**Background**

A rental firm hires out small assembly cells to factories with seasonal orders. Each cell needs a four-axis SCARA robot arm that picks, turns and places parts on a table. The robots come back worn, are re-tooled by different crews and go out again within a day. The firm will take 500 a year. The maker is a machine-building shop with lathes and three-axis mills.

**Goals**

- Payload 5 kg, reach 600 mm, vertical stroke 200 mm.
- Top speeds: shoulder 400°/s, elbow 550°/s, vertical 1,000 mm/s, tool rotation 1,800°/s.
- Shoulder sweep of at least 220°.
- Repeatability of ±0.03 mm in the plane.
- The payload may be stopped vertically at twice gravity, and must stay up when power fails. A trapped person must be able to move it by hand.
- A crew can restore the zero position without measuring instruments.
- Factory cost of about €5,000, without the controller.

**Constraints**

- Supply: 230 V single phase through a separate controller; motors rated at 800 W in all.
- Table: four M10 threads on a 140 mm square, and two 6 mm dowels 78 mm to either side of the centre.
- Tool face: ISO 9409-1-40-4-M6.
- One electrical plug and one 6 mm air tube at the base; air and an eight-pole signal socket on the outer arm.
- Mass up to 25 kg. The base, without the mating cable, fits a patch 200 mm wide and 320 mm deep. Headroom is 800 mm above the table.
- Exposed lines withstand a 100 N pull by hand.
- Dry indoor use at 5 to 35 °C.
- The tooling budget covers one large hardened mould besides low-cost tooling. Two fitters assemble the robot with hand tools.

---

**What the arm has to carry**

1. **Vertical load.** Stopping 5 kg at twice gravity gives 5 × 3 × 9.81 = 147 N, so I design for 150 N at the tool. At 600 mm that is 90 N m on the shoulder bearing. The arms' own weight adds about 40 N m by estimate.

2. **Swinging load.** The payload alone has 5 × 0.6² = 1.8 kg m² about the shoulder. With the stretched arms I estimate 3.7 kg m².

**Turning two arms without backlash**

3. **Strain wave reducers at shoulder and elbow.** One arc minute of backlash in a planetary gearbox is 0.17 mm at 600 mm, over five times the repeatability allowed. I use hat-type sets, size 25 at the shoulder and 20 at the elbow, at 51:1. Their own crossed roller bearings carry the arms, which are 275 and 325 mm long.

4. **Shoulder torque.** The 400 W servo gives 1.27 × 51 = 65 N m, so the reducer's 39 N m rated and 98 N m peak set the limit. At peak the stretched arm gains 98 / 3.7 = 26 rad/s² and reaches 400°/s in about 0.26 s.

5. **Elbow torque.** The 200 W servo gives 0.64 × 51 = 33 N m against the reducer's 24 N m rated and 56 N m peak. With about 0.9 kg m² on this axis (estimated), 550°/s takes about 0.15 s.

6. **The elbow motor rides on the elbow.** A motor in the base would need a belt through the inner arm. The 0.9 kg motor adds only 0.9 × 0.275² = 0.07 kg m² at the shoulder. The shoulder motor hangs inside the column, which keeps the base on its patch.

**Lifting and turning one shaft**

7. **A ball screw spline instead of a lifting column.** Raising both arms would mean about 17 kg with payload, or 170 N, more than a 100 W lift drive gives continuously. Here one hollow 16 mm shaft passes through a screw nut and a spline nut, and only about 5.7 kg (56 N) moves. At the top of its stroke the shaft ends 10 mm under the cover's roof.

8. **Lift drive.** A 100 W servo turns the screw nut through 30 and 40 teeth. With a 16 mm lead, 0.32 × 40/30 × 2π / 0.016 = 168 N, or 147 N after losses; peak is 440 N. Full speed needs 5,000 rpm at the motor, and 5,400 rpm when roll adds to it.

9. **Roll drive.** A third strain wave set would cost more than belts. One belt stage from a 14-tooth 5M pinion would need a wheel about 216 mm across, on a nose 82 mm wide. Two stages, 17 to 72 and 14 to 32 teeth, give 9.68:1. That makes 2.8 N m rated and 8 N m peak after losses. The slow belt then pulls 8 / 0.0255 = 314 N, so its pinion is steel and keyed. A bearing at the free end of the motor's pulley takes part of the fast belt's pull off the motor.

10. **Two brakes.** The lift brake holds 0.35 × 40/30 × 2π / 0.016 = 183 N against 56 N. It isn't enough alone: with the spline nut free, the load would screw itself down with only 0.14 N m. The roll motor therefore has a brake too, good for 3.4 N m. A button on the rear plate releases both from the controller's standby 24 V, which reaches it only while the motors are switched off. A 1.2 Ah battery in the controller backs this supply for the button alone, and the controller must report it when half the charge is gone, which isn't specified yet. The lift and roll drivers short their motors' windings through relays that close without power, so that the load sinks slowly. Shoulder and elbow lift no weight and have none.

**Bodies that the tooling budget allows**

11. **Sand castings in A356.** Die casting pedestal, riser, inner arm and tray would take four hardened moulds, and iron weighs 2.7 times as much. The pedestal has 6 mm walls and 1.1° of draft. The riser under it is an open frame, 80 mm high. The inner arm is open below, and slanting ribs brace it against twist when the elbow is bent.

12. **The one hard mould makes the cover.** It is a tall ABS shell with 3 mm walls, shaped round the motors.

**Lines that outlast rough handling**

13. **An outside conduit.** Hollow joints would need larger, dearer reducers, and a damaged cable would mean opening them. Ten lines rise through a swivel on the rear box, cross in a 34.5 mm conduit and enter through a steel bracket under the cover. The cover's window is 53 mm wide, so the cover slides off along the conduit. Each cable that reaches the base has its own coded plug on a board behind the connector. Pedestal and tray are earthed by wires on screwed lugs, not through the board's plugs.

**Ends of travel and zero**

14. **The swivel's foot is also the shoulder stop.** A urethane sleeve on its steel tube meets the arm 5° past the ±125° swing. It absorbs about 11 J at 12 kN, the stretched arm at 140°/s. That force acts about 35 mm above the box and tips the foot with 420 N m, about 4.1 kN in the farthest of its four M5 screws. Full speed carries about 90 J, so the controller must brake first. Should it fail to, the sleeve can't hold the arm, and the motor may push on with 98 N m, which adds 98 × 0.35 = 34 J over 20°. The driver must cap the torque at that, as its 8.4 A peak would give 194 N m. The elbow's driver must likewise keep to 56 N m, as its 4.8 A peak would give 98 N m. A shock absorber for at least 125 J at each end must take the sleeve's place, and may use 15° of the sweep there besides the 5° past it. The elbow's stop, a smaller sleeve on an M16 screw, faces 0.9 × 9.6² / 2 = 41 J at full speed, besides its motor's push, and must be replaced too.

15. **Setting pins.** A 4 mm pin locks shoulder and elbow at 90°. A 6 mm pin through the tool flange sets lift and roll. Multi-turn absolute encoders keep the zeros.

**Making 500 a year**

- Pedestal, riser, inner arm, tray: sand cast, milled, painted.
- Motor flanges, sleeve, nut plate: turned 6061. Seats that must run true to each other are cut in one chucking.
- Motor mounts: lengths of 6063 section, which lead heat into the tray.
- Access plate, connector plate, caps, bracket: laser-cut sheet, rolled or bent where needed.
- Shaft stops, tool flange, swivel foot: turned C45.
- Bought: servos, reducers, screw-spline set, belts, motor and countershaft pulleys, bearings, buffers, conduit, connectors.

**Assembly and service**

1. Lower the shoulder drive into the pedestal, add the greased reducer, bolt both down, press in the guard ring and bolt on the inner arm.
2. Fit the elbow drive to the tray from above and its reducer from below.
3. Fit the sleeve with the spline nut, then the countershaft. Hang in each belt before the part over it goes on.
4. Lower the shaft with its screw nut and plate onto two dowels. Fit the lift and roll motors, tension the belts in the slots, then add bracket, stops and tool flange.
5. Bolt the outer arm on, slide the cover over the conduit, fit the swivel, plug in the harness and close the plates.
6. Set the zeros; test earth, brakes and repeatability.

The elbow motor comes out with its joint still bolted, once cover and bracket are off.

In the cell, the riser goes onto the table's two dowels and the pedestal onto the riser's own two pins. Four long M10 bolts pass through both into the table.

**Check against the brief**

- Reach: met, 275 + 325 = 600 mm.
- Payload: drive forces suffice by calculation; arm and shaft stiffness to be tested, and the shoulder bearing's tilt rating to be confirmed at 130 N m. With the shaft fully down, peak shoulder acceleration puts about 79 N on a 293 mm overhang. A plain 16/11 mm tube bends about 1.3 mm under that, and at 400°/s and full reach the payload pulls outward with 146 N, so fast moves belong with the shaft up, and the controller must enforce this with limits still to be worked out.
- Stroke: 200 mm, met on the riser. The tool face ends 16 mm below the foot, so the 80 mm riser leaves 64 mm above the table, enough for a 60 mm tool. A shorter tool ends higher, and its work must be raised to it. The headroom allows only about 10 mm more. Does the firm need longer tools?
- Speeds: to be tested; the lift motor needs 5,400 rpm and is bought for up to 6,000 rpm. Shoulder and elbow motors need 3,400 and 4,675 rpm, above their rated 3,000 or so, and their orders must name these speeds.
- Sweep: met, 250°, or 220° if the shoulder's new stops take all they may. Beyond 85° the conduit's base fitting stands between the elbow's swing and its stop, so the controller slows the elbow there. It also bars the space behind the box.
- Repeatability: to be tested.
- Stop at twice gravity: lift force met, 440 N peak against about 170 N with the shaft. Running into the lift stops at full speed is to be tested.
- Holding: met by calculation, but both brakes act through belts, so the load drops if any of the three belts breaks. That stays open: brakes on the two nuts themselves would cure it, and the firm must say whether it needs them. Until then the belts must be inspected with the cover off before each hire, and nobody may reach under a raised load.
- Hand release: by calculation the button frees the shaft's brakes in a full power cut too. They take 0.6 A, so half the battery's charge, 0.6 Ah, lasts an hour. With both brakes off the load can sink by itself, so a hand must hold it; the shorted windings slow it. How fast it then sinks, and the force to push the shaft and the two arms, are to be tested. The button must be held, about 750 mm from the stretched tool; if a trapped person can't reach it, the outer arm needs a second one.
- Zero without instruments: met, two pin sizes.
- Supply: met, 400 + 200 + 100 + 100 = 800 W.
- Table, plug, air and signal socket: met, with four 11 mm holes on a 140 mm square, two 6 mm pin holes 78 mm from the centre, one connector and one 6 mm air inlet at the base, and an air coupling and an 8-pole M12 socket on the outer arm.
- Tool face: met. The rim is the standard's 50 mm across, as a wider one would keep out a tool that centres on it. That leaves 2 mm of steel outside the threads.
- Mass: estimated at 24.2 kg with riser, bolts and lines, to be weighed, as only 0.8 kg is left. The new stops and their mounts aren't in this figure yet, and may add no more than that. The riser and its bolts are carried apart, and the robot without them is about 22 kg.
- Base patch: met, about 173 × 277 mm over the riser and the connector's levers.
- Headroom: on the riser the cover reaches 730 mm and the conduit's crest about 790 mm; to be tested over the full swing.
- 100 N pull: at worst, pulled forward, about 390 N in each rear bracket screw; the bracket is to be tested.
- Temperature: to be tested. I estimate the roll motor near 70 °C in a 25 °C room at rated torque, so near 80 °C at 35 °C, to be checked against its encoder's limit.
- Cost: not costed; quotes must be summed against the €5,000 before release. Sand castings, belts for roll, the outside conduit and a single hard mould serve it.
- Assembly and turnaround: not shown. Two fitters must try the press fits with hand tools, and a crew must time belt check, re-tooling and zeroing against one day.

**To be done next**

Size the new stops for shoulder and elbow, and the mounts that take their force. The model that follows doesn't have them yet, and they hold up its release.

design.py (build123d, millimetres) builds the pieces and their assembly, and ends with product, the parts list, where each made piece names the folder of its shop programs. Its other words: bodies: what moves as one, the first standing still; joins: how the copies of a body hold; joints: a tree, each at 0 in the pose drawn; couples: gears, screws, belts and cables; cables: drawn only; order: each copy with the way it comes from, and how far; show: about six seconds of the product at work; stands: false if it is held, hung or bolted down; mounted: what a wall, door or bench holds; part_of: the larger machine; yearly: how many are made in a year; spec: the ratings, loads, sizes and flows of such a product; drives: what moves each axis; tools: tool points with their payload; unit: two parts of one bought reducer or screw. Part 1 of 4:

FILE: design.py
"""Four-axis SCARA robot for 5 kg, with 600 mm reach and 200 mm stroke."""

import functools
import math

from build123d import *


def polar(radius, angle, x=0):
    return x + radius * math.cos(math.radians(angle)), radius * math.sin(math.radians(angle))


def bolt_circle(diameter, count, start=0, x=0):
    return [polar(diameter / 2, start + 360 * k / count, x) for k in range(count)]


def both_sides(xs, y):
    return [(x, side * y) for x in xs for side in (-1, 1)]


def slant(angle):
    return math.tan(math.radians(angle))


def pitch_radius(belt, end):
    return belt[end] * belt["pitch"] / math.tau


def belt_centres(belt):
    """The distance at which an endless belt is tight round its two pulleys."""
    r1, r2, length = pitch_radius(belt, "first"), pitch_radius(belt, "second"), belt["teeth"] * belt["pitch"]
    span = length / 3
    for _ in range(20):
        lean = math.asin((r1 - r2) / span)
        span = (length - r1 * (math.pi + 2 * lean) - r2 * (math.pi - 2 * lean)) / (2 * math.cos(lean))
    return span


# Axes
INNER_LENGTH, OUTER_LENGTH = 275, 325
SHOULDER_ANGLE, ELBOW_ANGLE, ROLL_ANGLE = 57, -90, 190
SHOULDER_SWING, ELBOW_SWING, ROLL_SWING = 125, 135, 360  # to each side
STROKE, STROKE_UP = 200, 15  # in all, and what is left of it upward

# Shop standards
PITCH = {3: 0.5, 4: 0.7, 5: 0.8, 6: 1, 8: 1.25, 10: 1.5, 16: 2}  # ISO metric coarse
CLEARANCE = {3: 3.4, 4: 4.5, 5: 5.5, 10: 11}  # ISO 273 medium
DRILL_POINT, LEAD_IN, PILOT_PLAY = 140, 0.5, 0.03
DRAFT, POCKET_DRAFT, CORE_STOCK, PAD_STOCK = 1.1, 1.6, 3, 1.5
DOWEL, DOWEL_LENGTH, DOWEL_HOLE, DOWEL_SEAT, DOWEL_SLIP = 3, 10, 2.98, 6, 3.2  # ISO 2338
DOWEL_FIT, RUBBER_GRIP = 3.03, 0.4  # a hole that a dowel locates, and the oversize of a buffer
ZERO_PIN, ZERO_DEPTH, ZERO_ANGLE = 4, 8, 90  # a setting pin locks shoulder or elbow at this angle while its encoder is set

# Pedestal: heights above the foot's face, which stands on the riser
FOOT, FOOT_CORNER, FOOT_HEIGHT, FOOT_RELIEF, FOOT_RAIL = 170, 15, 17, 6, 48
FOOT_PITCH, FOOT_BOLT, FOOT_SPOT = 140, 10, 22
FOOT_HOLES = both_sides((-FOOT_PITCH / 2, FOOT_PITCH / 2), FOOT_PITCH / 2)
FOOT_PIN, FOOT_PIN_DEPTH, FOOT_PIN_HOLES = 6, 7, [(-78, 0), (78, 0)]  # for the table's two dowels
RISER_HEIGHT, RISER_ROOM, RISER_BEVEL = 80, (136, 153), 23.5  # a frame between table and foot; its room is measured at the underside
RISER_PIN_LENGTH, RISER_PIN_SEAT, RISER_PIN_HOLE = 16, 10, 5.98  # ISO 2338
COLUMN_FOOT, COLUMN_NECK, NECK_Z = 154, 134, 197
COLLAR, COLLAR_Z, PEDESTAL_TOP, COLLAR_EDGE = 149, 210, 257, 1.5
COLUMN_LEAN = math.degrees(math.atan((COLUMN_FOOT - COLUMN_NECK) / 2 / (NECK_Z - FOOT_HEIGHT)))
CAST_WALL, CAST_FILLET, PEDESTAL_FLOOR = 6, 4, 14
LEDGE_UNDER, LEDGE_Z, LEDGE_BORE = 203, 221, 90  # carries the shoulder drive
BOX_WIDTH, BOX_BACK, BOX_BOTTOM, BOX_TOP, BOX_FLAT, BOX_BLEND = 100, -149, 8, 240, -80, 7
COLLAR_BACK, COLLAR_ROUND = -77, 135  # the collar is squared off toward the box; its edge is chamfered this far round
BOX_ROOF, BOX_FRAME = 20, 12  # the roof carries the shoulder's stop
HATCH_WIDTH, HATCH_LOW, HATCH_HIGH = 72, 26, 220  # the opening in the box's back
EARTH_X, EARTH_Y, EARTH_Z, EARTH_BOSS, EARTH_SPOT, EARTH_THREAD = -108, 27, 196, 14, 16, 9  # a boss on each side wall of the box
ACCESS_Z, ACCESS_HEIGHT, ACCESS_ANGLE, ACCESS_SHEET, ACCESS_GAP = 85, 92, 36, 1.5, 1.5
ACCESS_RADIUS = COLUMN_FOOT / 2 - (ACCESS_Z - FOOT_HEIGHT) * slant(COLUMN_LEAN)
ACCESS_WIDTH = 2 * ACCESS_RADIUS * math.sin(math.radians(ACCESS_ANGLE))
ACCESS_SCREW_ANGLE, ACCESS_SCREW_PITCH = 31, 78
WINDOW_WIDTH, WINDOW_HEIGHT, WINDOW_FRAME = 58, 66, 8  # behind the access plate
DRIVE_BORE = 116  # takes the shoulder drive

# The black ring between collar and arm, which shuts the reducer's room
GUARD, GUARD_RIM, GUARD_CROWN, GUARD_GAP = 120, 1.5, 92, 1
GUARD_SPIGOT, GUARD_WALL, GUARD_FIT, GUARD_BORE, GUARD_PLAY = 6, 2.5, 0.1, 86, 0.5
SHOULDER_ZERO_RADIUS, ZERO_RELIEF = 67, 5  # the setting pin passes down through the arm into the collar

# Connector plate, seen from behind: across, and up from the connector's middle
PANEL_WIDTH, PANEL_LOW, PANEL_HIGH, PANEL_SHEET, PANEL_CORNER = 94, -93, 131, 4, 4
CONNECTOR_Z = 105
PANEL_HOLES, PANEL_THREAD = [(x, y) for y in (-86, 19, 124) for x in (-41.5, 41.5)], 7.5
CONNECTOR_FLANGE, CONNECTOR_BODY, CONNECTOR_CUTOUT = (43, 93, 4), (43, 73, 29), (35, 60)  # heavy-duty housing, size 10B
CONNECTOR_HOLES = both_sides((-16, 16), 41.5)  # size 10B
LEVER_PIVOT, LEVER_PIN, LEVER_SHEET = (27, 16), 5, 1.5  # along the housing, and out from the plate
RELEASE, RELEASE_THREAD, RELEASE_HOLE, RELEASE_NUT = (24, -67), 16, 16.2, (18, 3)  # the brake release, a 16 mm panel switch
RELEASE_HEAD, RELEASE_NECK, RELEASE_BLOCK, RELEASE_DEPTH, RELEASE_BUTTON, RELEASE_TRAVEL = (18, 2), 15, 26, 33, 12, 2.5
AIR_INLET, AIR_THREAD, AIR_HOLE, AIR_TUBE = (-24, -67), 14, 14.5, 6  # M14 x 1 bulkhead

# Junction board, seen from inside: across, and up from the connector's middle. The insert's contacts are soldered into it
BOARD_WIDTH, BOARD_LOW, BOARD_HIGH, BOARD_THICKNESS, BOARD_CORNER = 66, -57, 113, 1.6, 3
BOARD_HOLES, BOARD_HOLE, BOARD_STANDOFF, STANDOFF_SHANK = [(0, -51), *both_sides((-28.5, 28.5), 23), (0, 100)], 3.2, 10, 4.2
EARTH_POST, EARTH_POST_Y, EARTH_POST_HEIGHT, EARTH_POST_HOLE = 7, -26, 6, 7.3  # the insert's earth terminal, which passes through the board
INSERT_WELL, INSERT_WALL, CONTACT_LENGTH = 8, 1.5, 7  # the robot has the pins, and the controller's cable the covered sockets
POWER_MODULE = dict(rows=(-17.6, -11.6), count=6, pitch=5, pin=1.6)
CONTROL_MODULE = dict(rows=(-2.5, 2.5), count=6, pitch=5, pin=1.6)
ENCODER_MODULE = dict(rows=(12.6, 16.6), count=10, pitch=2.5, pin=1)
MODULES = (POWER_MODULE, CONTROL_MODULE, ENCODER_MODULE)
CELL_X, CELL_Y, CELL_END = 22, 80, 26  # the two AA holders
HOLDER_PEG, HOLDER_PEGS = 2.64, [(x + way * 6, CELL_Y + way * (CELL_END - 2.75)) for x in (-CELL_X, CELL_X) for way in (-1, 1)]

# Each cable has its own header. The 230 V ones stand below the insert, and all others beside and above it
POWER_WAYS = dict(ways=4, pitch=5.08, volts=320, amps=12)
ENCODER_WAYS = dict(ways=7, pitch=2.5, volts=50, amps=3)
USER_WAYS = dict(ways=8, pitch=2.5, volts=50, amps=3)
BRAKE_WAYS = dict(ways=2, pitch=5.08, volts=50, amps=3)
HEADER_XS, POWER_Y, ENCODER_Y, SIDE_X = (-23, -9, 9, 23), -43.4, 38, 25.5
HEADERS = {
    "Release": dict(BRAKE_WAYS, at=(-SIDE_X, 12)),
    "Brakes": dict(BRAKE_WAYS, at=(-SIDE_X, -1)),
    "User": dict(USER_WAYS, at=(SIDE_X, 6)),
    **{f"{axis} encoder": dict(ENCODER_WAYS, at=(x, ENCODER_Y)) for axis, x in zip(("Shoulder", "Lift", "Elbow", "Roll"), HEADER_XS)},
    **{f"{axis} power": dict(POWER_WAYS, at=(x, POWER_Y)) for axis, x in zip(("Elbow", "Roll", "Lift", "Shoulder"), HEADER_XS)},
}
HEADER_WIDTH, HEADER_HEIGHT, HEADER_WALL = 10, 9, 1
LEAD_PLUG_WIDTH, LEAD_PLUG_HEIGHT, LEAD_PLUG_NOSE = 8, 12, (6, 7)  # the largest is 22 over its corners, and passes conduit and swivel
CODE_RIB, CODE_FIRST, CODE_STEP = 1, 3, 1  # each plug's two ribs stand a step further apart than the last one's, so it enters no other header

# Conduit and its swivel
CONDUIT, CONDUIT_BORE = 34.5, 29  # nominal width 29
SWIVEL_X, SWIVEL_FOOT, SWIVEL_FOOT_HEIGHT = -118, 70, 11
SWIVEL_STEM, SWIVEL_STEM_HEIGHT = 48, 25
SWIVEL_PILOT_LENGTH, SWIVEL_RECESS, SWIVEL_BORE = 4, 13, 30
SWIVEL_HOLES, SWIVEL_SCREW, SWIVEL_COUNTERBORE = bolt_circle(58, 4, 45), 5, (9.5, 5.5)
BUSH_BORE, BUSH, BUSH_FLANGE, BUSH_LENGTH, BUSH_WALL = 35, 39, 47, 16, 2  # flanged composite bushes
SWIVEL_PLAY, SWIVEL_END_PLAY, SWIVEL_JOURNAL_LENGTH, SWIVEL_SHIM = 0.04, 0.3, 61, (45, 1)
SWIVEL_GROOVE, SWIVEL_GROOVE_WIDTH, SWIVEL_CLIP = 33, 1.6, dict(sheet=1.5, back=3.9, lug=5.6, gap=5, hole=2.5)  # DIN 471, 35 x 1.5
# The beige ring is the shoulder's stop: a urethane sleeve on the foot's steel tube, which the arm's flank meets 5 degrees past the swing.
# Squeezed by 3, it takes about 11 J at 12 kN: the stretched arm with its payload at 140 degrees a second.
SHOULDER_BUFFER, SHOULDER_BUFFER_BORE, SHOULDER_BUFFER_HEIGHT, SHOULDER_BUFFER_FORCE = 60, 47, 36, 12000
SWIVEL_TOP = SWIVEL_FOOT_HEIGHT + SHOULDER_BUFFER_HEIGHT
SWIVEL_GROOVE_END = SWIVEL_TOP + SWIVEL_PILOT_LENGTH + 2 * BUSH_WALL + SWIVEL_END_PLAY + SWIVEL_SHIM[1] + SWIVEL_CLIP["sheet"]  # under the stem's head
FITTING_THREAD, FITTING_PITCH, FITTING_THREAD_LENGTH, FITTING_RUNOUT = 40, 1.5, 12, 6  # M40 x 1.5
FITTING, FITTING_COLLAR, FITTING_COLLAR_HEIGHT = 48, 50, 9
BASE_FITTING_LENGTH, ARM_FITTING_LENGTH = 55, 50
SOCKET_BOSS, SOCKET_HEIGHT = 47, 28
SOCKET_STUD, SOCKET_NUT = 11, (46, 5)  # M40 x 1.5, through the bracket

# The harness: sizes, and each cable's layer and lane in the bundle
POWER_CABLE, ENCODER_CABLE, BRAKE_CABLE, USER_CABLE, EARTH_WIRE = 6, 5, 4, 6, 3
LAYER, LANE, CABLE_BEND, GROMMET, GROMMET_LENGTH = 6, 6.5, 22, 30.8, 8
LAY = {
    (-1, -1): BRAKE_CABLE, (-1, 0): AIR_TUBE, (-1, 1): EARTH_WIRE,
    (0, -1.5): POWER_CABLE, (0, -0.5): POWER_CABLE, (0, 0.5): ENCODER_CABLE, (0, 1.5): ENCODER_CABLE,
    (1, -1): POWER_CABLE, (1, 0): USER_CABLE, (1, 1): ENCODER_CABLE,
}
POWER_CLIP, ENCODER_CLIP = 2 * POWER_CABLE, 2 * ENCODER_CABLE
P_CLIP_BAND, P_CLIP_WIDTH, P_CLIP_REACH, P_CLIP_HOLE = 1.2, 10, 8, 4.4  # nylon P-clips

# Hat-type strain wave reducers, sizes 25 and 20, from the flexspline's brim
SHOULDER_GEAR = dict(outer=110, ring=22, output=85, height=34, flexspline=63.5, screw=4, ring_circle=102, output_circle=77, ring_seal=90, output_seal=67)
ELBOW_GEAR = dict(outer=90, ring=19, output=70, height=29, flexspline=50.8, screw=3, ring_circle=84, output_circle=62, ring_seal=74, output_seal=53.5)
RING_SCREWS, OUTPUT_SCREWS, OUTPUT_THREAD, BRIM = 12, 16, 10, 3
GEAR_RATIO = 51  # 50 to 1 sets, with the flexspline held and the circular spline as the output
SEAL_CORD, SEAL_GROOVE = 1.5, (2, 1.15)
RING_DOWEL_ANGLE, OUTPUT_DOWEL_ANGLE = 15, 180 / OUTPUT_SCREWS
GENERATOR_HUB, GENERATOR_WASHER, GENERATOR_WASHER_HEIGHT, GENERATOR_NIP = 28, 20, 3, 0.2

# AC servos with 60 and 40 mm flanges, from the flange's face
LARGE_SERVO = dict(frame=60, ear=7, pilot=50, pilot_height=3, circle=70, screws=4, shaft=14, shaft_length=30, shoulder=4, rotor=30, encoder=27)
SMALL_SERVO = dict(frame=40, ear=5, pilot=30, pilot_height=2.5, circle=46, screws=2, shaft=8, shaft_length=25, shoulder=3, rotor=19, encoder=24)
SHOULDER_MOTOR_LENGTH, ELBOW_MOTOR_LENGTH, SMALL_MOTOR_LENGTH, BRAKE_LENGTH = 95, 70, 62, 34
LARGE_MOTOR_HOLES, SMALL_MOTOR_HOLES = (bolt_circle(servo["circle"], servo["screws"], 45) for servo in (LARGE_SERVO, SMALL_SERVO))
MOUNT_MOTOR_HOLES = [(x, -y) for x, y in SMALL_MOTOR_HOLES]  # the motor stands on its head
MOTOR_KEY, MOTOR_KEY_Z, MOTOR_FLAT = (5, 20), 18, 0.5  # DIN 6885 A
PLUG, PLUG_SIDE, PLUG_SETBACK, PLUG_SEAT, PLUG_GRIP = (11, 14, 10), 12, 11, 5, 0.05
POWER, BRAKE, ENCODER = 1, 0, -1  # the side on which each kind of socket stands
PLUG_NOSES = {POWER: (8, 10), BRAKE: (4, 12), ENCODER: (9, 9)}  # none enters another's socket; the encoder's is round

# Motor flanges
SHOULDER_FLANGE_HEIGHT, SHOULDER_FLANGE_RIM, SHOULDER_FLANGE_PLAY, SHOULDER_MOTOR_THREAD = 10, 6, 0.1, 6.2
ELBOW_FLANGE, ELBOW_FLANGE_HEIGHT, ELBOW_SPIGOT, ELBOW_SPIGOT_LENGTH = 93, 8, 62, 6
MOTOR_SEAL, SPIGOT_SEAL, SPIGOT_SEAL_Z = 55, 59.5, -11  # O-rings that shut the grease in

# Inner arm, from its underside
ARM_Z, ARM_HEIGHT, ARM_EDGE = 263, 47, 3
SHOULDER_RADIUS, ELBOW_RADIUS = 63, 52
ARM_WALL, ARM_ROOF, ARM_RIB, ARM_HUBS = 8, 8, 6, (58, 48)
ARM_RIB_LINE = [(78, 56), (143, -56), (212, 52)]
STOP_RIB_X, STOP_RIB, ZERO_BOSS = 75, 12, 18  # a cross rib backs the flanks where they meet the shoulder's stop
SHOULDER_SEAT, ELBOW_SEAT, ARM_WEB = 2, 5, 12
SHOULDER_WELL, ELBOW_WELL, WELL_FLOOR_PLAY, WELL_STOCK = 94, 77, 3, 2  # the reducers' screws stand in these
SHOULDER_CAP, ELBOW_CAP, CAP_SHEET, CAP_EDGE, CAP_PLAY, CAP_THREAD = 116, 97, 3, 5, 0.6, 7
CAP_COUNTERSINK = 6.8  # for ISO 10642 M3
SHOULDER_CAP_HOLES = bolt_circle(SHOULDER_CAP - 2 * CAP_EDGE, 4, 45)
ELBOW_CAP_HOLES = bolt_circle(ELBOW_CAP - 2 * CAP_EDGE, 4, 45)
ZERO_RADIUS, ZERO_BEARING = 60, 48  # of the setting pin's hole in the tray, from the elbow
ELBOW_ZERO, ARM_ZERO = polar(ZERO_RADIUS, ZERO_BEARING), polar(ZERO_RADIUS, ZERO_BEARING + ZERO_ANGLE, INNER_LENGTH)

# Belts: the HTD 3M and 5M forms of groove and tooth; half a tooth is given along the belt and below its land
HTD_3M = dict(pitch=3, back=0.8, land=0.38, depth=1.28, mouth=2, floor=1.84, root=0.88, tip=0.3, tooth=[(0.35, 1.15), (0.65, 0.94), (0.88, 0.55), (1.1, 0)])
HTD_5M = dict(pitch=5, back=1.17, land=0.57, depth=2.16, mouth=3.25, floor=3.05, root=1.48, tip=0.45, tooth=[(0.58, 1.94), (1.07, 1.61), (1.44, 0.97), (1.8, 0)])
LIFT_BELT = dict(HTD_3M, teeth=85, width=9, first=30, second=40)
FAST_BELT = dict(HTD_3M, teeth=90, width=15, first=17, second=72)
SLOW_BELT = dict(HTD_5M, teeth=84, width=20, first=14, second=32)
LIFT_MOTOR_X, COUNTERSHAFT_X = OUTER_LENGTH - belt_centres(LIFT_BELT), OUTER_LENGTH - belt_centres(SLOW_BELT)
ROLL_MOTOR_X = COUNTERSHAFT_X - belt_centres(FAST_BELT)
PULLEY_RIM, PULLEY_PLAY, PULLEY_HUB, PULLEY_HUB_LENGTH = 1.2, 1.3, 18, 7.5

# Tray, from its underside
TRAY_Z, TRAY_HEIGHT, NOSE_RADIUS = 315, 24, 41
DECK, TRAY_FLOOR, LIP_INSET = 30, 6, 3.6
CHANNEL_START, CHANNEL_WIDTH, CHANNEL_FLARE, NOSE_WELL = 143, 47, 265, 57.5
BAYS = [(92, 115, 68), (194, 220, 71)]  # from, to and width
TOWER_TOP, TOWER_BACK = 60, OUTER_LENGTH - 13  # the horseshoe wall that carries the screw nut
TOWER_HOLES, TOWER_DOWELS = ([polar(33.7, angle) for angle in angles] for angles in ((-100, -50, 0, 50, 100), (-75, 75)))
FLUTE_XS, FLUTE_INSET = (97, 260), 7
DECK_THREAD, TRAY_THREAD = 11, 10
TRAY_EARTH = (80, 37)  # clear of the bracket's lid
STOP_X, STOP_BUFFER, STOP_BUFFER_HEIGHT = 129, 37, 23  # the elbow's stop, which meets the inner arm's flank 10 degrees past the swing
STOP_SCREW, STOP_SCREW_LENGTH = 16, 25  # its head carries the buffer
COUPLING_X, COUPLING_LENGTH, COUPLING_SPOT, FLOOR_SPOT = 206, 51, 22, 1.5

# Cover, from its rim
COVER_HEIGHT, COVER_WALL, COVER_EDGE, COVER_DRAFT = 311, 3, 8, 0.55
COVER_BACK, COVER_SLOPE, COVER_KNEE, TOWER_FOOT, TOWER_RAKE = 216, 27, 105, 210, 66
COVER_BENDS = (25, 90, 40)  # knee, sweep and brow
FLUTE_RADIUS, FLUTE_FLARE, FLUTE_LEDGE = 4.5, 12, 10  # the flutes open upward by the mould's draft
SOCKET_X = 34
COVER_WINDOW, COVER_WINDOW_XS = 53, (4, 33)  # the cover lifts off over the fitting and slides along the conduit
ROOF_HOLES = both_sides((-36, 6), 33)  # along the slope from the socket
SOCKET_Z = COVER_BACK - (COVER_KNEE - SOCKET_X) * slant(COVER_SLOPE)

# Conduit bracket, from the deck. A straight driver reaches its four screws, and it lifts off alone to free the elbow motor
BRACKET_SHEET, BRACKET_BEND, BRACKET_X, BRACKET_TOE, BRACKET_OVERHANG = 3, 3, 72, 87, 70
BRACKET_WIDTH, BRACKET_FEET, BRACKET_HOLE = 44, 82, 40.5  # over its two cheeks, and over their feet
BRACKET_CHEEK = [(44, 9), (54, 160)]  # the ends of a cheek's rear edge
BRACKET_LID, BRACKET_LID_RADIUS, BRACKET_FLARE = 76, 30, (14, 28)  # its top closes the cover's window from below
BRACKET_ROUND = BRACKET_SHEET + BRACKET_BEND
BRACKET_WEB = BRACKET_WIDTH - 2 * BRACKET_ROUND
FEET_HOLES, TOE_HOLES = both_sides((56,), 35), both_sides((81.5,), 8)
BRACKET_HOLES = FEET_HOLES + TOE_HOLES
CHEEK_CLIP, TUBE_HOLE, TUBE_HOLE_Z, TUBE_BUSHING = (60, 110), 12, 22, (14.5, 9, 12.8)  # the cable clips' screws, and the air tube's way through the web
TOOL_SOCKET_X, TOOL_SOCKET, TOOL_SOCKET_HEIGHT, TOOL_SOCKET_BACK = -50, 20, 4, 15  # an M12 socket in the window, behind the conduit
TOOL_SOCKET_THREAD, TOOL_SOCKET_HOLE, TOOL_SOCKET_NUT = 16, 16.2, (19, 3)  # M16 x 1.5

# Screw-spline set: 16 mm shaft and lead, with compact rotary nuts
SHAFT, SHAFT_BORE, SHAFT_LEAD, SHAFT_LENGTH, BALL_TRACK = 16, 11, 16, 445, 1.2
HELIX_START, HELIX_TURNS = 164, 18  # it runs out at the top end
SHAFT_NOTCH, SHAFT_NOTCH_LENGTH, SHAFT_DIMPLE = 1, 5, 3.2  # seats for the set screws of flange, collar and stop ring
NUT_RING, NUT_RING_LENGTH, NUT_FLANGE, NUT_FLANGE_HEIGHT, NUT_BODY = 42, 21, 54, 4, 32
SCREW_NUT_LENGTH, SPLINE_NUT_LENGTH, NUT_NOSE, NUT_RECESS = 38, 46.4, 2, 20
NUT_FLANGE_HOLES, NUT_END_HOLES = bolt_circle(48, 6), bolt_circle(25, 6)
NUT_PLATE, NUT_PLATE_HEIGHT = 74, 8
NUT_PULLEY_BORE, NUT_PULLEY_HUB, NUT_PULLEY_SPIGOT, NUT_PULLEY_GRIP = 17, 2, 2, 10
LIFT_PULLEY_FACE, ROLL_PULLEY_FACE, M3_COUNTERBORE = 12, 22, 6

# Sleeve, down from the tray's underside: diameter and depth of each step
SLEEVE_STEPS = [(73, 18), (58, 44), (43, 77)]
SLEEVE_PILOT, SLEEVE_PILOT_HEIGHT, SLEEVE_BORES = 56, 2, [(NUT_RING, 17), (36, 40), (25, 77)]
SLEEVE_HOLES, SLEEVE_DOWEL, SLEEVE_THREAD = bolt_circle(65, 6, 30), polar(32.5, 0), 8
END_RING, END_RING_HEIGHT = 46, 8
END_RING_BORE, END_RING_SPIGOT, END_RING_COUNTERBORE, END_RING_HOLES, WIPER = 17, 2, 3.5, bolt_circle(34, 3), (22, 4)
LIFT_BUFFER, LIFT_BUFFER_SEAT = (24, 5), 3  # under a shoulder of the end ring, which keeps the stop off the wiper
INDEX_SLOT_END, INDEX_SLOT_DEPTH = 17, 2  # a setting pin through the flange's pin hole bottoms here, and zeroes roll and lift

# Tool flange, from its face, and the shaft's stops
FLANGE_Z, FLANGE, FLANGE_HEIGHT, FLANGE_HUB, FLANGE_HUB_TOP = 169, 50, 12, 32, 30
FLANGE_PILOT, FLANGE_PILOT_DEPTH, FLANGE_CIRCLE, FLANGE_SCREW, FLANGE_PIN = 25, 6, 40, 6, 6  # the face of ISO 9409-1-40-4-M6
FLANGE_HOLES, FLANGE_PIN_HOLE = bolt_circle(FLANGE_CIRCLE, 4, 45), polar(FLANGE_CIRCLE / 2, 180)
FLANGE_SEAT, FLANGE_THROAT, CROSS_SLIT_Z = 8, 12, 12.5
CLAMP_SLIT, CLAMP_OFFSET, CLAMP_SEAT, CLAMP_COUNTERBORE, CLAMP_Z = 2, 12, 4, 7.5, 22
STOP_RING, STOP_RING_HEIGHT, STOP_RING_Z = 22, 6, 205
COLLAR_HEIGHT, COLLAR_BUFFER, OVERTRAVEL = 12, (30, 6), 3

# Motor mounts: lengths of aluminium section, from the deck and the motor's axis. They lead the motors' heat into the tray, on thermal paste
LIFT_MOUNT = dict(height=29, belt=10, inside=41, wall=5, ends=(-29, 21), feet=75, foot_x=-16.5, slots=62)
ROLL_MOUNT = dict(height=71, belt=47, inside=48, wall=6, ends=(-21, 26), feet=82, foot_x=13.5, slots=71)
MOUNT_TOP, MOUNT_FOOT, MOUNT_FOOT_LENGTH, MOUNT_SLOT_PITCH, MOUNT_ROUND, BELT_SLIDE = 6, 10, 25, 12, 0.8, 4
MOUNT_WASTE, MOUNT_CORNER = (36, 20), 5.5
MOUNT_RELIEF, MOUNT_KEY_HOLE = (52, 3), 5  # the lift mount bridges the slow belt, and a key reaches its pulley through one wall
SHELF_TOP, SHELF, SHELF_SEAT, SHELF_THROAT = 36, 9, 7.2, 19  # the roll mount's shelf holds a bearing under the pulley, which takes half of the belt's pull off the motor
OUTER_BEARING, STUB_LENGTH, STUB_GAP = (8, 22, 7), 16, 0.5  # 608, on a dowel that is pressed into the pulley's free bore
STUB_SEAT, STUB_SEAT_DEPTH = 7.98, 8  # N7 for the m6 dowel

# Countershaft
HOUSING, HOUSING_BOSS, HOUSING_HEIGHT, HOUSING_CORNER = (40, 82, 10), 34, 37, 5
HOUSING_SLOTS, HOUSING_LIP, HOUSING_THROAT = both_sides((-12, 12), 35), 1.5, 22.5
HOUSING_RELIEF, HOUSING_CLIP = (40, 4), (0, 33)  # it bridges the slow belt; the screw of the air tube's clip
BEARING, BEARING_SHOULDER, BEARING_GAP, SPACER_BORE = (10, 26, 8), 14, 12, 10.1  # 6000
BEARING_SEAT, BEARING_FLOOR = 25.98, HOUSING_RELIEF[1] + HOUSING_LIP  # N7
CLIP_GROOVE, CLIP_GROOVE_WIDTH, CIRCLIP = 27.2, 1.3, 1.2  # DIN 472, 26 x 1.2
COUNTERSHAFT_HEAD, COUNTERSHAFT_HEAD_HEIGHT, COUNTERSHAFT_THREAD, COUNTERSHAFT_THREAD_LENGTH = 14, 1.5, 8, 14
SMALL_KEY, SMALL_KEY_SEAT, SMALL_KEYWAY, FAST_PULLEY_FACE = (3, 16), 1.8, 1.4, 17  # DIN 6885 A

# Heights that follow, above the foot's face
DECK_Z, COVER_Z = TRAY_Z + DECK, TRAY_Z + TRAY_HEIGHT
SHOULDER_GEAR_Z, ELBOW_GEAR_Z = LEDGE_Z + SHOULDER_FLANGE_HEIGHT, TRAY_Z + ELBOW_GEAR["ring"]
ELBOW_MOTOR_Z = DECK_Z + ELBOW_FLANGE_HEIGHT
LIFT_MOTOR_Z, ROLL_MOTOR_Z = (DECK_Z + mount["height"] for mount in (LIFT_MOUNT, ROLL_MOUNT))
LIFT_BELT_Z, FAST_BELT_Z = (DECK_Z + mount["belt"] for mount in (LIFT_MOUNT, ROLL_MOUNT))
STUB_Z, OUTER_BEARING_Z = ROLL_MOTOR_Z - SMALL_SERVO["shaft_length"] - STUB_GAP - STUB_LENGTH, DECK_Z + SHELF_TOP - OUTER_BEARING[2]
SPLINE_RING_Z, SCREW_RING_Z = TRAY_Z + SLEEVE_PILOT_HEIGHT, TRAY_Z + TOWER_TOP + NUT_PLATE_HEIGHT
SPLINE_NUT_Z = SPLINE_RING_Z + NUT_FLANGE_HEIGHT + NUT_NOSE
SCREW_NUT_Z = LIFT_BELT_Z + LIFT_PULLEY_FACE / 2 + NUT_PULLEY_HUB
SLOW_BELT_Z = SPLINE_NUT_Z + NUT_PULLEY_HUB + ROLL_PULLEY_FACE / 2
PINION_Z = SLOW_BELT_Z - (SLOW_BELT["width"] + PULLEY_PLAY) / 2 - PULLEY_RIM
BEARING_ZS = [DECK_Z + BEARING_FLOOR + k * (BEARING[2] + BEARING_GAP) for k in (0, 1)]
FAST_PULLEY_TOP = FAST_BELT_Z + FAST_PULLEY_FACE / 2
COUNTERSHAFT_LENGTH, SMALL_KEY_ZS = FAST_PULLEY_TOP - LEAD_IN - PINION_Z, (SLOW_BELT_Z - PINION_Z, FAST_BELT_Z - 1 - PINION_Z)
SHAFT_Z, SLEEVE_END_Z = FLANGE_Z + FLANGE_SEAT, TRAY_Z - SLEEVE_STEPS[-1][1]
STOP_COLLAR_Z = SCREW_NUT_Z + SCREW_NUT_LENGTH + OVERTRAVEL + COLLAR_BUFFER[1] + STROKE - STROKE_UP
CLAMP_ZS = (FLANGE_Z + CLAMP_Z, STOP_COLLAR_Z + COLLAR_HEIGHT / 2)
SWIVEL_STEM_Z = BOX_TOP + SWIVEL_TOP + BUSH_WALL
BASE_FITTING_Z = SWIVEL_STEM_Z + SWIVEL_STEM_HEIGHT

# Hole patterns that follow
ARM_TAPER = (ELBOW_RADIUS - NOSE_RADIUS) / OUTER_LENGTH
COVER_HOLES = [(x, side * (ELBOW_RADIUS - ARM_TAPER * x - FLUTE_INSET)) for x in FLUTE_XS for side in (-1, 1)]
LIFT_SLOTS, ROLL_SLOTS = (both_sides([mount["foot_x"] + side * MOUNT_SLOT_PITCH / 2 for side in (-1, 1)], mount["slots"] / 2) for mount in (LIFT_MOUNT, ROLL_MOUNT))
MOUNT_HOLES = [(motor_x + x, y) for motor_x, slots in ((LIFT_MOTOR_X, LIFT_SLOTS), (ROLL_MOTOR_X, ROLL_SLOTS)) for x, y in slots]
HOUSING_HOLES = [(COUNTERSHAFT_X + x, y) for x, y in HOUSING_SLOTS]
DECK_HOLES = COVER_HOLES + MOUNT_HOLES + HOUSING_HOLES + BRACKET_HOLES + [TRAY_EARTH]

UP, DOWN = (Align.CENTER, Align.CENTER, Align.MIN), (Align.CENTER, Align.CENTER, Align.MAX)
FLIP = Rot(180, 0, 0)
PANEL = Plane((BOX_BACK, 0, CONNECTOR_Z), x_dir=(0, -1, 0), z_dir=(-1, 0, 0)).location
ACCESS = Pos(0, 0, ACCESS_Z) * Rot(0, -COLUMN_LEAN, 0)
ACCESS_HOLES = [
    Rot(0, 0, side * ACCESS_SCREW_ANGLE) * Pos(ACCESS_RADIUS, 0, way * ACCESS_SCREW_PITCH / 2) * Rot(0, 90, 0) for side in (-1, 1) for way in (-1, 1)
]
SOCKET_SEAT = Pos(SOCKET_X, 0, SOCKET_Z) * Rot(0, -COVER_SLOPE, 0)
BRACKET_TOP = Pos(0, 0, COVER_Z - DECK_Z) * SOCKET_SEAT * Pos(0, 0, -COVER_WALL)
CHEEK_HOLES = [Pos(CHEEK_CLIP[0], side * BRACKET_WIDTH / 2, CHEEK_CLIP[1]) * Rot(-90 * side, 0, 0) for side in (-1, 1)]
TUBE_WAY = Pos(BRACKET_X, 0, TUBE_HOLE_Z) * Rot(0, 90, 0)
SHOULDER_ZERO = Pos(*polar(SHOULDER_ZERO_RADIUS, ZERO_ANGLE), PEDESTAL_TOP)
EARTH_SEATS = [Pos(EARTH_X, side * EARTH_Y, EARTH_Z) * Rot(0, -90, 0) for side in (-1, 1)]


def ring_holes(gear):
    return bolt_circle(gear["ring_circle"], RING_SCREWS)


def output_holes(gear, x=0):
    return bolt_circle(gear["output_circle"], OUTPUT_SCREWS, x=x)


def ring_dowel(gear):
    return polar(gear["ring_circle"] / 2, RING_DOWEL_ANGLE)


def output_dowel(gear, x=0):
    return polar(gear["output_circle"] / 2, OUTPUT_DOWEL_ANGLE, x)


def at(points, z, turn=Location(), x=0):
    """A place for each point at that height."""
    return [Pos(x + px, py, z) * turn for px, py in points]


# Features that many pieces share. A hole starts at its place and runs along -z.


def half_section(points, radii=()):
    """The sketch for a revolve about z, through (diameter, height); radii: (index, radius) of the corners that are rounded."""
    corners = [(d / 2, z) for d, z in points]
    with BuildSketch(Plane.XZ) as section:
        with BuildLine():
            Polyline(*corners, close=True)
        make_face()
        for index, radius in radii:
            fillet(section.vertices().sort_by_distance((*corners[index], 0))[0], radius)
    return section.sketch


def turned_section(points, breaks=(), size=LEAD_IN):
    """The same for a turned piece; breaks: the indices of the corners that are chamfered."""
    out = []
    for k, (d, z) in enumerate(points):
        if k not in breaks:
            out.append((d, z))
            continue
        for other_d, other_z in (points[k - 1], points[(k + 1) % len(points)]):
            part = size / math.hypot((other_d - d) / 2, other_z - z)
            out.append((d + (other_d - d) * part, z + (other_z - z) * part))
    return half_section(out)


def drill_tip(diameter):
    return diameter / 2 / slant(DRILL_POINT / 2)


def tap_drill_depth(size, depth):
    return depth + 3 * PITCH[size]


@functools.cache
def hole_shape(*points):
    with BuildPart() as hole:
        revolve(half_section([(0, points[0][1]), *points, *([(0, points[-1][1])] if points[-1][0] else [])]), Axis.Z)
    return hole.part


def sink(places, *points):
    with Locations(*places):
        add(hole_shape(*points), mode=Mode.SUBTRACT)


def through(places, diameter, depth):
    sink(places, (diameter, 0), (diameter, -depth))


def drilled(places, diameter, depth):
    sink(places, (diameter, 0), (diameter, -depth), (0, -depth - drill_tip(diameter)))


def tapped(places, size, depth):
    core, bottom = size - PITCH[size], tap_drill_depth(size, depth)
    sink(places, (size, 0), (size, -depth), (core, -depth), (core, -bottom), (0, -bottom - drill_tip(core)))


def reamed(places, diameter, depth):
    pilot = round(diameter - 0.2, 1)
    sink(places, (diameter, 0), (diameter, -depth), (pilot, -depth), (pilot, -depth - 1), (0, -depth - 1 - drill_tip(pilot)))


def counterbored(places, size, diameter, head, depth):
    sink(places, (diameter, 0), (diameter, -head), (CLEARANCE[size], -head), (CLEARANCE[size], -depth))


def seat(places, diameter, depth):
    """A pilot bore with its lead-in."""
    sink(places, (diameter + 2 * LEAD_IN, 0), (diameter, -LEAD_IN), (diameter, -depth))


def seal_groove(bore, z, way):
    width, depth = SEAL_GROOVE
    inner, outer = bore + SEAL_CORD - width, bore + SEAL_CORD + width
    revolve(half_section([(inner, z), (outer, z), (outer, z + way * depth), (inner, z + way * depth)]), Axis.Z, mode=Mode.SUBTRACT)


def link_outline(first, second, length, inset=0):
    """Two round ends and their tangents."""
    first, second = first - inset, second - inset
    angle = 90 - math.degrees(math.asin((first - second) / length))
    with BuildSketch() as outline:
        with BuildLine():
            ThreePointArc(polar(first, angle), (-first, 0), polar(first, -angle))
            Line(polar(first, -angle), polar(second, -angle, length))
            ThreePointArc(polar(second, -angle, length), (length + second, 0), polar(second, angle, length))
            Line(polar(second, angle, length), polar(first, angle))
        make_face()
    return outline.sketch


def drafted_slab(outline, half_width, draft=DRAFT):
    """An outline in the pedestal's parting plane, drawn out to both sides with draft."""
    with BuildPart() as slab:
        extrude(outline, amount=half_width, taper=draft)
        mirror(about=Plane.XZ)
    return slab.part


def roof(z):
    """Drafts the top both ways from the pedestal's parting plane."""
    for side in (-1, 1):
        split(bisect_by=Plane((0, 0, z), z_dir=(0, side * slant(DRAFT), 1)), keep=Keep.BOTTOM)


# The pedestal: a sand casting, parted on its plane of symmetry


def pedestal_body(stock=0):
    """Foot, column and box as one solid, with stock on the faces that are machined."""
    foot_rise, box_rise = FOOT / 2 * slant(DRAFT), BOX_WIDTH / 2 * slant(DRAFT)
    under, back, top = -stock - foot_rise, BOX_BACK - stock - box_rise, PEDESTAL_TOP + stock + COLLAR / 2 * slant(DRAFT)
    with BuildSketch(Plane.XZ) as foot_side:
        with Locations((0, under)):
            Rectangle(FOOT + 2 * foot_rise, FOOT_HEIGHT + foot_rise + PAD_STOCK - under, align=(Align.CENTER, Align.MIN))
    with BuildPart() as foot:
        add(drafted_slab(foot_side.sketch, FOOT / 2))
        fillet(foot.edges().filter_by(lambda e: abs(e.center().Y) > FOOT / 2 - 1 and abs(e.center().X) > FOOT / 2 - 1), FOOT_CORNER)
        fillet(foot.edges().filter_by(lambda e: e.center().Z > FOOT_HEIGHT and (abs(e.center().Y) > 1)), CAST_FILLET / 2)
    with BuildSketch(Plane.XZ) as box_side:
        with Locations((back, BOX_BOTTOM - box_rise)):
            Rectangle(-back, BOX_TOP + PAD_STOCK - BOX_BOTTOM + 2 * box_rise, align=Align.MIN)
    with BuildPart() as box:
        add(drafted_slab(box_side.sketch, BOX_WIDTH / 2))
        fillet(box.edges().filter_by(Axis.X).filter_by(lambda e: abs(e.center().Y) > 1), CAST_FILLET - 1)
    with BuildSketch(Plane.XZ) as square_side:
        with Locations((COLLAR_BACK - box_rise, COLLAR_Z)):
            Rectangle(box_rise - COLLAR_BACK, top + CAST_FILLET - COLLAR_Z, align=Align.MIN)
    with BuildPart() as square:
        add(drafted_slab(square_side.sketch, BOX_WIDTH / 2))
        fillet(square.edges().filter_by(Axis.Z).filter_by(lambda e: abs(e.center().Y) > 1), CAST_FILLET)
    toe, blend = FOOT_HEIGHT - CAST_FILLET, COLUMN_FOOT + 2 * CAST_FILLET
    column = [(0, toe), (blend, toe), (blend, FOOT_HEIGHT + 1), (COLUMN_FOOT - 1, FOOT_HEIGHT + CAST_FILLET + 3), (COLUMN_NECK, NECK_Z), (COLLAR, COLLAR_Z)]
    with BuildPart() as body:
        revolve(half_section([*column, (COLLAR, top + 1), (0, top + 1)], [(2, CAST_FILLET), (3, 8), (4, 8), (5, 8)]), Axis.Z)
        with Locations((0, 0, toe)):  # the box's sides blend into the column
            Box(-COLLAR_BACK - 2 * CAST_FILLET, BOX_WIDTH, top + 1 - toe, align=(Align.MAX, Align.CENTER, Align.MIN))
        sides = body.faces().filter_by(Plane.XZ).edges()
        fillet(sides.filter_by(lambda e: e.geom_type != GeomType.LINE or e.center().X > COLLAR_BACK + 2 * CAST_FILLET + 1 and abs((e % 0).Z) > 0.5), BOX_BLEND)
        add(square.part)
        roof(top)
        add(foot.part)
        add(box.part)
    return body.part


def access_seat(reach):
    """What the access plate and its gap take from the column, and the way out from there."""
    with BuildPart() as recess:
        with BuildSketch(Plane.YZ):
            RectangleRounded(ACCESS_WIDTH + 2 * ACCESS_GAP, ACCESS_HEIGHT + 2 * ACCESS_GAP, CAST_FILLET)
        extrude(amount=reach)
        Cylinder(ACCESS_RADIUS - ACCESS_SHEET, 2 * ACCESS_HEIGHT, mode=Mode.SUBTRACT)
    return ACCESS * recess.part


def pedestal_room(reach):
    """The inside of column and box, with its three openings run out by reach."""
    low, high = COLUMN_FOOT - 2 * CAST_WALL, COLUMN_NECK - 2 * CAST_WALL
    mouth, step, top = DRIVE_BORE - 2 * CORE_STOCK, LEDGE_Z + CORE_STOCK, PEDESTAL_TOP + reach
    column = [(0, PEDESTAL_FLOOR), (low, PEDESTAL_FLOOR), (high, LEDGE_UNDER), (LEDGE_BORE, LEDGE_UNDER), (LEDGE_BORE, step), (mouth, step), (mouth, top), (0, top)]
    back, roof = BOX_BACK + BOX_FRAME, BOX_TOP - BOX_ROOF
    with BuildPart() as box:
        with BuildSketch(Plane.XZ):
            with BuildLine():
                knee = -COLLAR / 2 + CAST_WALL
                Polyline((back, PEDESTAL_FLOOR + 1), (0, PEDESTAL_FLOOR + 1), (0, LEDGE_UNDER - 1), (knee, LEDGE_UNDER - 1), (knee - CAST_WALL, roof), (back, roof), close=True)
            make_face()
        extrude(amount=BOX_WIDTH / 2 - CAST_WALL, both=True)
        fillet(box.edges().filter_by(lambda e: abs(e.center().Y) > 1), CAST_FILLET)
    with BuildPart() as frame:
        with BuildSketch(Plane.YZ):
            RectangleRounded(ACCESS_WIDTH, ACCESS_HEIGHT + WINDOW_FRAME, CAST_FILLET)
        extrude(amount=COLUMN_FOOT / 2)
        Cylinder(ACCESS_RADIUS - ACCESS_SHEET - WINDOW_FRAME, 2 * ACCESS_HEIGHT, mode=Mode.SUBTRACT)
    with BuildPart() as room:
        revolve(half_section(column, [(1, CAST_FILLET), (2, CAST_FILLET)]), Axis.Z)
        add(box.part)
        add(ACCESS * frame.part, mode=Mode.SUBTRACT)
        with BuildSketch(Plane.YZ.offset(back + 1)):
            with Locations((0, (HATCH_LOW + HATCH_HIGH) / 2)):
                RectangleRounded(HATCH_WIDTH, HATCH_HIGH - HATCH_LOW, CAST_FILLET)
        extrude(amount=-BOX_FRAME - 1 - reach)
        with BuildSketch(Plane.YZ.offset(EARTH_X - PAD_STOCK)):
            with Locations(*[(side * (EARTH_Y + EARTH_BOSS / 2), EARTH_Z) for side in (-1, 1)]):
                SlotCenterToCenter(EARTH_BOSS, EARTH_BOSS)
        extrude(amount=EARTH_BOSS + 2 * PAD_STOCK, mode=Mode.SUBTRACT)
        with BuildSketch(Plane(ACCESS * Plane.YZ.location)):
            RectangleRounded(WINDOW_WIDTH, WINDOW_HEIGHT, 2 * CAST_FILLET)
        extrude(amount=ACCESS_RADIUS + 1)
        add(access_seat(COLUMN_FOOT / 2 + reach))
    return room.part


def make_pedestal():
    gear, swivel = SHOULDER_GEAR, at([(SWIVEL_X, 0)], BOX_TOP)
    edge = half_section([(COLLAR - 2 * COLLAR_EDGE, PEDESTAL_TOP), (COLLAR + 1, PEDESTAL_TOP), (COLLAR + 1, PEDESTAL_TOP - COLLAR_EDGE - 0.5)])
    with BuildPart() as pedestal:
        add(pedestal_body(1))
        add(pedestal_room(5), mode=Mode.SUBTRACT)
        split(bisect_by=Plane.XY, keep=Keep.TOP)
        split(bisect_by=Plane.XY.offset(PEDESTAL_TOP), keep=Keep.BOTTOM)
        split(bisect_by=Plane.YZ.offset(BOX_BACK), keep=Keep.TOP)
        revolve(Rot(0, 0, -COLLAR_ROUND) * edge, Axis.Z, 2 * COLLAR_ROUND, mode=Mode.SUBTRACT)
        with BuildSketch(Plane.XZ):  # relief between the two rails
            Trapezoid(2 * FOOT_RAIL, FOOT_RELIEF, 45, align=(Align.CENTER, Align.MIN))
        extrude(amount=FOOT, both=True, mode=Mode.SUBTRACT)
        with Locations((BOX_FLAT, 0, BOX_TOP)):  # flat for the swivel
            Box(BOX_WIDTH, FOOT, CAST_WALL, align=(Align.MAX, Align.CENTER, Align.MIN), mode=Mode.SUBTRACT)
        counterbored(at(FOOT_HOLES, FOOT_HEIGHT + CAST_WALL), FOOT_BOLT, FOOT_SPOT, CAST_WALL, FOOT_HEIGHT + CAST_WALL)
        reamed(at(FOOT_PIN_HOLES, 0, FLIP), FOOT_PIN + PILOT_PLAY, FOOT_PIN_DEPTH)
        seat(at([(0, 0)], PEDESTAL_TOP), DRIVE_BORE, PEDESTAL_TOP - LEDGE_Z)
        reamed([SHOULDER_ZERO], ZERO_PIN, ZERO_DEPTH)
        tapped(at(ring_holes(gear), LEDGE_Z), gear["screw"], DECK_THREAD)
        drilled(at([ring_dowel(gear)], LEDGE_Z), DOWEL_HOLE, DOWEL_SEAT + 1)
        seat(swivel, SWIVEL_STEM, SWIVEL_RECESS)
        through(swivel, SWIVEL_BORE, BOX_ROOF + 1)
        tapped(at(SWIVEL_HOLES, BOX_TOP, x=SWIVEL_X), SWIVEL_SCREW, SWIVEL_RECESS)
        tapped([PANEL * place for place in at(PANEL_HOLES, 0)], 4, PANEL_THREAD)
        through([place * Pos(0, 0, PAD_STOCK) for place in EARTH_SEATS], EARTH_SPOT, PAD_STOCK)  # masked, so that the lugs lie on bright metal
        tapped(EARTH_SEATS, 4, EARTH_THREAD)
        through([ACCESS * place for place in ACCESS_HOLES], 3, ACCESS_SHEET + WINDOW_FRAME + 1)
    return pedestal.part


def make_riser():
    """From its underside. It lifts the foot, so that the shaft's whole stroke lies above the table."""
    top, rise = RISER_HEIGHT, RISER_HEIGHT * slant(DRAFT)
    with BuildPart() as riser:
        with BuildSketch():
            RectangleRounded(FOOT + 2 * rise, FOOT + 2 * rise, FOOT_CORNER + rise)
        extrude(amount=top, taper=DRAFT)
        with BuildSketch() as room:
            Rectangle(*RISER_ROOM)
            chamfer(room.vertices(), RISER_BEVEL)
            fillet(room.vertices(), CAST_FILLET)
        extrude(amount=top + 1, taper=-POCKET_DRAFT, mode=Mode.SUBTRACT)
        through(at(FOOT_HOLES, top), CLEARANCE[FOOT_BOLT], top)
        reamed(at(FOOT_PIN_HOLES, 0, FLIP), FOOT_PIN + PILOT_PLAY, FOOT_PIN_DEPTH)
        reamed(at(FOOT_PIN_HOLES, top), RISER_PIN_HOLE, RISER_PIN_SEAT)
    return riser.part


def make_guard_ring():
    """From the collar's top. It roofs the reducer's screws, and the arm turns just above it."""
    spigot, top = DRIVE_BORE + GUARD_FIT, ARM_Z - PEDESTAL_TOP - GUARD_GAP
    outside = [(spigot, -GUARD_SPIGOT), (spigot, 0), (GUARD, 0), (GUARD, GUARD_RIM), (GUARD_CROWN, top)]
    inside = [(GUARD_BORE, top), (GUARD_BORE, GUARD_PLAY), (DRIVE_BORE - 2 * GUARD_WALL, GUARD_PLAY), (DRIVE_BORE - 2 * GUARD_WALL, -GUARD_SPIGOT)]
    with BuildPart() as ring:
        revolve(turned_section([*outside, *inside], (0,)), Axis.Z)
    return ring.part


def make_access_plate():
    with BuildPart() as plate:
        with BuildSketch():
            with BuildLine():
                outer = CenterArc((0, 0), ACCESS_RADIUS, -ACCESS_ANGLE, 2 * ACCESS_ANGLE)
                inner = CenterArc((0, 0), ACCESS_RADIUS - ACCESS_SHEET, -ACCESS_ANGLE, 2 * ACCESS_ANGLE)
                Line(outer @ 0, inner @ 0)
                Line(outer @ 1, inner @ 1)
            make_face()
        extrude(amount=ACCESS_HEIGHT / 2, both=True)
        fillet(plate.edges().filter_by(lambda e: abs(e.length - ACCESS_SHEET) < 0.01), CAST_FILLET - ACCESS_GAP)
        through([place * Pos(0, 0, 1) for place in ACCESS_HOLES], CLEARANCE[3], ACCESS_SHEET + 2)
    return plate.part


def board_standoffs():
    return [(-x, y) for x, y in BOARD_HOLES]


def make_connector_plate():
    with BuildPart() as plate:
        with BuildSketch():
            with Locations((0, (PANEL_LOW + PANEL_HIGH) / 2)):
                RectangleRounded(PANEL_WIDTH, PANEL_HIGH - PANEL_LOW, PANEL_CORNER)
            RectangleRounded(*CONNECTOR_CUTOUT, PANEL_CORNER / 2, mode=Mode.SUBTRACT)
        extrude(amount=PANEL_SHEET)
        through(at(PANEL_HOLES, PANEL_SHEET), CLEARANCE[4], PANEL_SHEET)
        through(at([AIR_INLET], PANEL_SHEET), AIR_HOLE, PANEL_SHEET)
        through(at([RELEASE], PANEL_SHEET), RELEASE_HOLE, PANEL_SHEET)
        through(at(CONNECTOR_HOLES, PANEL_SHEET), 4, PANEL_SHEET)
        through(at(board_standoffs(), PANEL_SHEET), STANDOFF_SHANK, PANEL_SHEET)
    return plate.part


def make_junction_board():
    with BuildPart() as board:
        with BuildSketch():
            with Locations((0, (BOARD_LOW + BOARD_HIGH) / 2)):
                RectangleRounded(BOARD_WIDTH, BOARD_HIGH - BOARD_LOW, BOARD_CORNER)
        extrude(amount=BOARD_THICKNESS)
        through(at(BOARD_HOLES, BOARD_THICKNESS), BOARD_HOLE, BOARD_THICKNESS)
        through(at(HOLDER_PEGS, BOARD_THICKNESS), HOLDER_PEG, BOARD_THICKNESS)
        through(at([(0, EARTH_POST_Y)], BOARD_THICKNESS), EARTH_POST_HOLE, BOARD_THICKNESS)
    return board.part

# The conduit's swivel on the box, and its socket on the cover


def make_swivel_foot():
    """Its tube carries the shoulder's buffer outside, and the stem's two bushes inside."""
    pilot, low, flange, top, mouth = SWIVEL_STEM - PILOT_PLAY, -SWIVEL_PILOT_LENGTH, SWIVEL_FOOT_HEIGHT, SWIVEL_TOP, BUSH + 2 * BUSH_WALL
    outside = [(pilot, low), (pilot, 0), (SWIVEL_FOOT, 0), (SWIVEL_FOOT, flange), (SWIVEL_STEM, flange), (SWIVEL_STEM, top)]
    inside = [(mouth, top), (BUSH, top - BUSH_WALL), (BUSH, low + BUSH_WALL), (mouth, low)]
    with BuildPart() as foot:
        revolve(turned_section([*outside, *inside], (0, 2, 3, 5)), Axis.Z)
        counterbored(at(SWIVEL_HOLES, flange), SWIVEL_SCREW, *SWIVEL_COUNTERBORE, flange)
    return foot.part


def fitting_thread(top, bottom):
    """The bore of a piece that takes a conduit fitting, from its mouth down."""
    core, end = FITTING_THREAD - 1.6, top - FITTING_THREAD_LENGTH - FITTING_PITCH
    floor = top - FITTING_THREAD_LENGTH - FITTING_RUNOUT
    return [(FITTING_THREAD, top), (FITTING_THREAD, end), (core, end), (core, floor), (SWIVEL_BORE, floor), (SWIVEL_BORE, bottom)]


def make_swivel_stem():
    journal, top, bottom = BUSH_BORE - SWIVEL_PLAY, SWIVEL_STEM_HEIGHT, -SWIVEL_JOURNAL_LENGTH
    low, high = -SWIVEL_GROOVE_END, SWIVEL_GROOVE_WIDTH - SWIVEL_GROOVE_END
    outside = [(journal, bottom), (journal, low), (SWIVEL_GROOVE, low), (SWIVEL_GROOVE, high), (journal, high), (journal, 0), (SWIVEL_STEM, 0), (SWIVEL_STEM, top)]
    with BuildPart() as stem:
        revolve(turned_section([*outside, *fitting_thread(top, bottom)], (0, 6, 7, 8, 12, 13)), Axis.Z)
    return stem.part


def make_conduit_socket():
    """From its seat on the bracket."""
    outside = [(FITTING_THREAD, -SOCKET_STUD), (FITTING_THREAD, 0), (SOCKET_BOSS, 0), (SOCKET_BOSS, SOCKET_HEIGHT)]
    with BuildPart() as socket:
        revolve(turned_section([*outside, *fitting_thread(SOCKET_HEIGHT, -SOCKET_STUD)], (0, 2, 3, 4, 8, 9)), Axis.Z)
    return socket.part


# Flanges of the two arm drives, from the motor's face


def make_shoulder_motor_flange():
    """It centres the reducer on the motor. The motor's holes are blind, as the grease stands over them."""
    gear, top, pilot = SHOULDER_GEAR, SHOULDER_FLANGE_HEIGHT, LARGE_SERVO["pilot"]
    rim, brim = DRIVE_BORE - SHOULDER_FLANGE_PLAY, top + SHOULDER_FLANGE_RIM
    inside = [(gear["outer"], brim), (gear["outer"], top), (pilot, top), (pilot, 0)]
    with BuildPart() as flange:
        revolve(turned_section([(rim, 0), (rim, brim), *inside], (0, 1, 2, 4, 5)), Axis.Z)
        seal_groove(MOTOR_SEAL, 0, 1)
        through(at(ring_holes(gear), top), CLEARANCE[gear["screw"]], top)
        through(at([ring_dowel(gear)], top), DOWEL_SLIP, top)
        tapped(at(LARGE_MOTOR_HOLES, 0, FLIP), 4, SHOULDER_MOTOR_THREAD)
    return flange.part


def make_elbow_motor_flange():
    """The reducer's screws come up through the tray into it. The wave generator passes its bore, so the motor comes out while the joint stays bolted."""
    gear, low, pilot, (width, depth) = ELBOW_GEAR, -ELBOW_FLANGE_HEIGHT, LARGE_SERVO["pilot"], SEAL_GROOVE
    spigot, root, end = ELBOW_SPIGOT - PILOT_PLAY, ELBOW_SPIGOT - 2 * depth, low - ELBOW_SPIGOT_LENGTH
    groove = [(spigot, SPIGOT_SEAL_Z - width / 2), (root, SPIGOT_SEAL_Z - width / 2), (root, SPIGOT_SEAL_Z + width / 2), (spigot, SPIGOT_SEAL_Z + width / 2)]
    outside = [(spigot, end), *groove, (spigot, low), (ELBOW_FLANGE, low), (ELBOW_FLANGE, 0)]
    with BuildPart() as flange:
        revolve(turned_section([*outside, (pilot, 0), (pilot, end)], (0, 6, 7, 8, 9)), Axis.Z)
        seal_groove(MOTOR_SEAL, 0, -1)
        through(at(ring_holes(gear), 0), gear["screw"], ELBOW_FLANGE_HEIGHT)
        through(at([ring_dowel(gear)], 0), DOWEL_SLIP, ELBOW_FLANGE_HEIGHT)
        through(at(LARGE_MOTOR_HOLES, 0), 4, ELBOW_FLANGE_HEIGHT)
    return flange.part


def plain_ring(outside, bore, height, size=LEAD_IN):
    with BuildPart() as ring:
        revolve(turned_section([(outside, 0), (outside, height), (bore, height), (bore, 0)], (0, 1), size), Axis.Z)
    return ring.part


def make_generator_washer():
    return plain_ring(GENERATOR_WASHER, CLEARANCE[5], GENERATOR_WASHER_HEIGHT)


# The inner arm: a ribbed sand casting, parted at its underside


def arm_pockets():
    """The room between the ribs, open below."""
    with BuildSketch() as bays:
        add(link_outline(SHOULDER_RADIUS, ELBOW_RADIUS, INNER_LENGTH, ARM_WALL))
        Circle(ARM_HUBS[0], mode=Mode.SUBTRACT)
        with Locations((INNER_LENGTH, 0)):
            Circle(ARM_HUBS[1], mode=Mode.SUBTRACT)
        with Locations((STOP_RIB_X, 0)):
            Rectangle(STOP_RIB, 2 * SHOULDER_RADIUS, mode=Mode.SUBTRACT)
        Rectangle(STOP_RIB_X, ZERO_BOSS, align=(Align.MIN, Align.CENTER), mode=Mode.SUBTRACT)
        for start, end in zip(ARM_RIB_LINE, ARM_RIB_LINE[1:]):
            SlotCenterPoint(((start[0] + end[0]) / 2, (start[1] + end[1]) / 2), end, ARM_RIB, mode=Mode.SUBTRACT)
    with BuildPart() as pockets:
        for bay in bays.faces().sort_by(SortBy.AREA)[-5:]:
            extrude(rounded(bay, CAST_FILLET + 2), amount=ARM_HEIGHT - ARM_ROOF, dir=(0, 0, 1), taper=POCKET_DRAFT)
        fillet(pockets.edges().group_by(Axis.Z)[-1], CAST_FILLET - 1)
    return pockets.part


def rounded(face, radius):
    """The face with the corners of its outline rounded."""
    return Face(face.outer_wire().offset_2d(-radius).offset_2d(radius))


def arm_well(diameter, depth):
    """A drafted round pocket, from its mouth down."""
    with BuildPart() as well:
        revolve(half_section([(0, 0), (diameter + 2 * depth * slant(POCKET_DRAFT), 0), (diameter, -depth), (0, -depth)], [(2, CAST_FILLET - 1)]), Axis.Z)
    return well.part
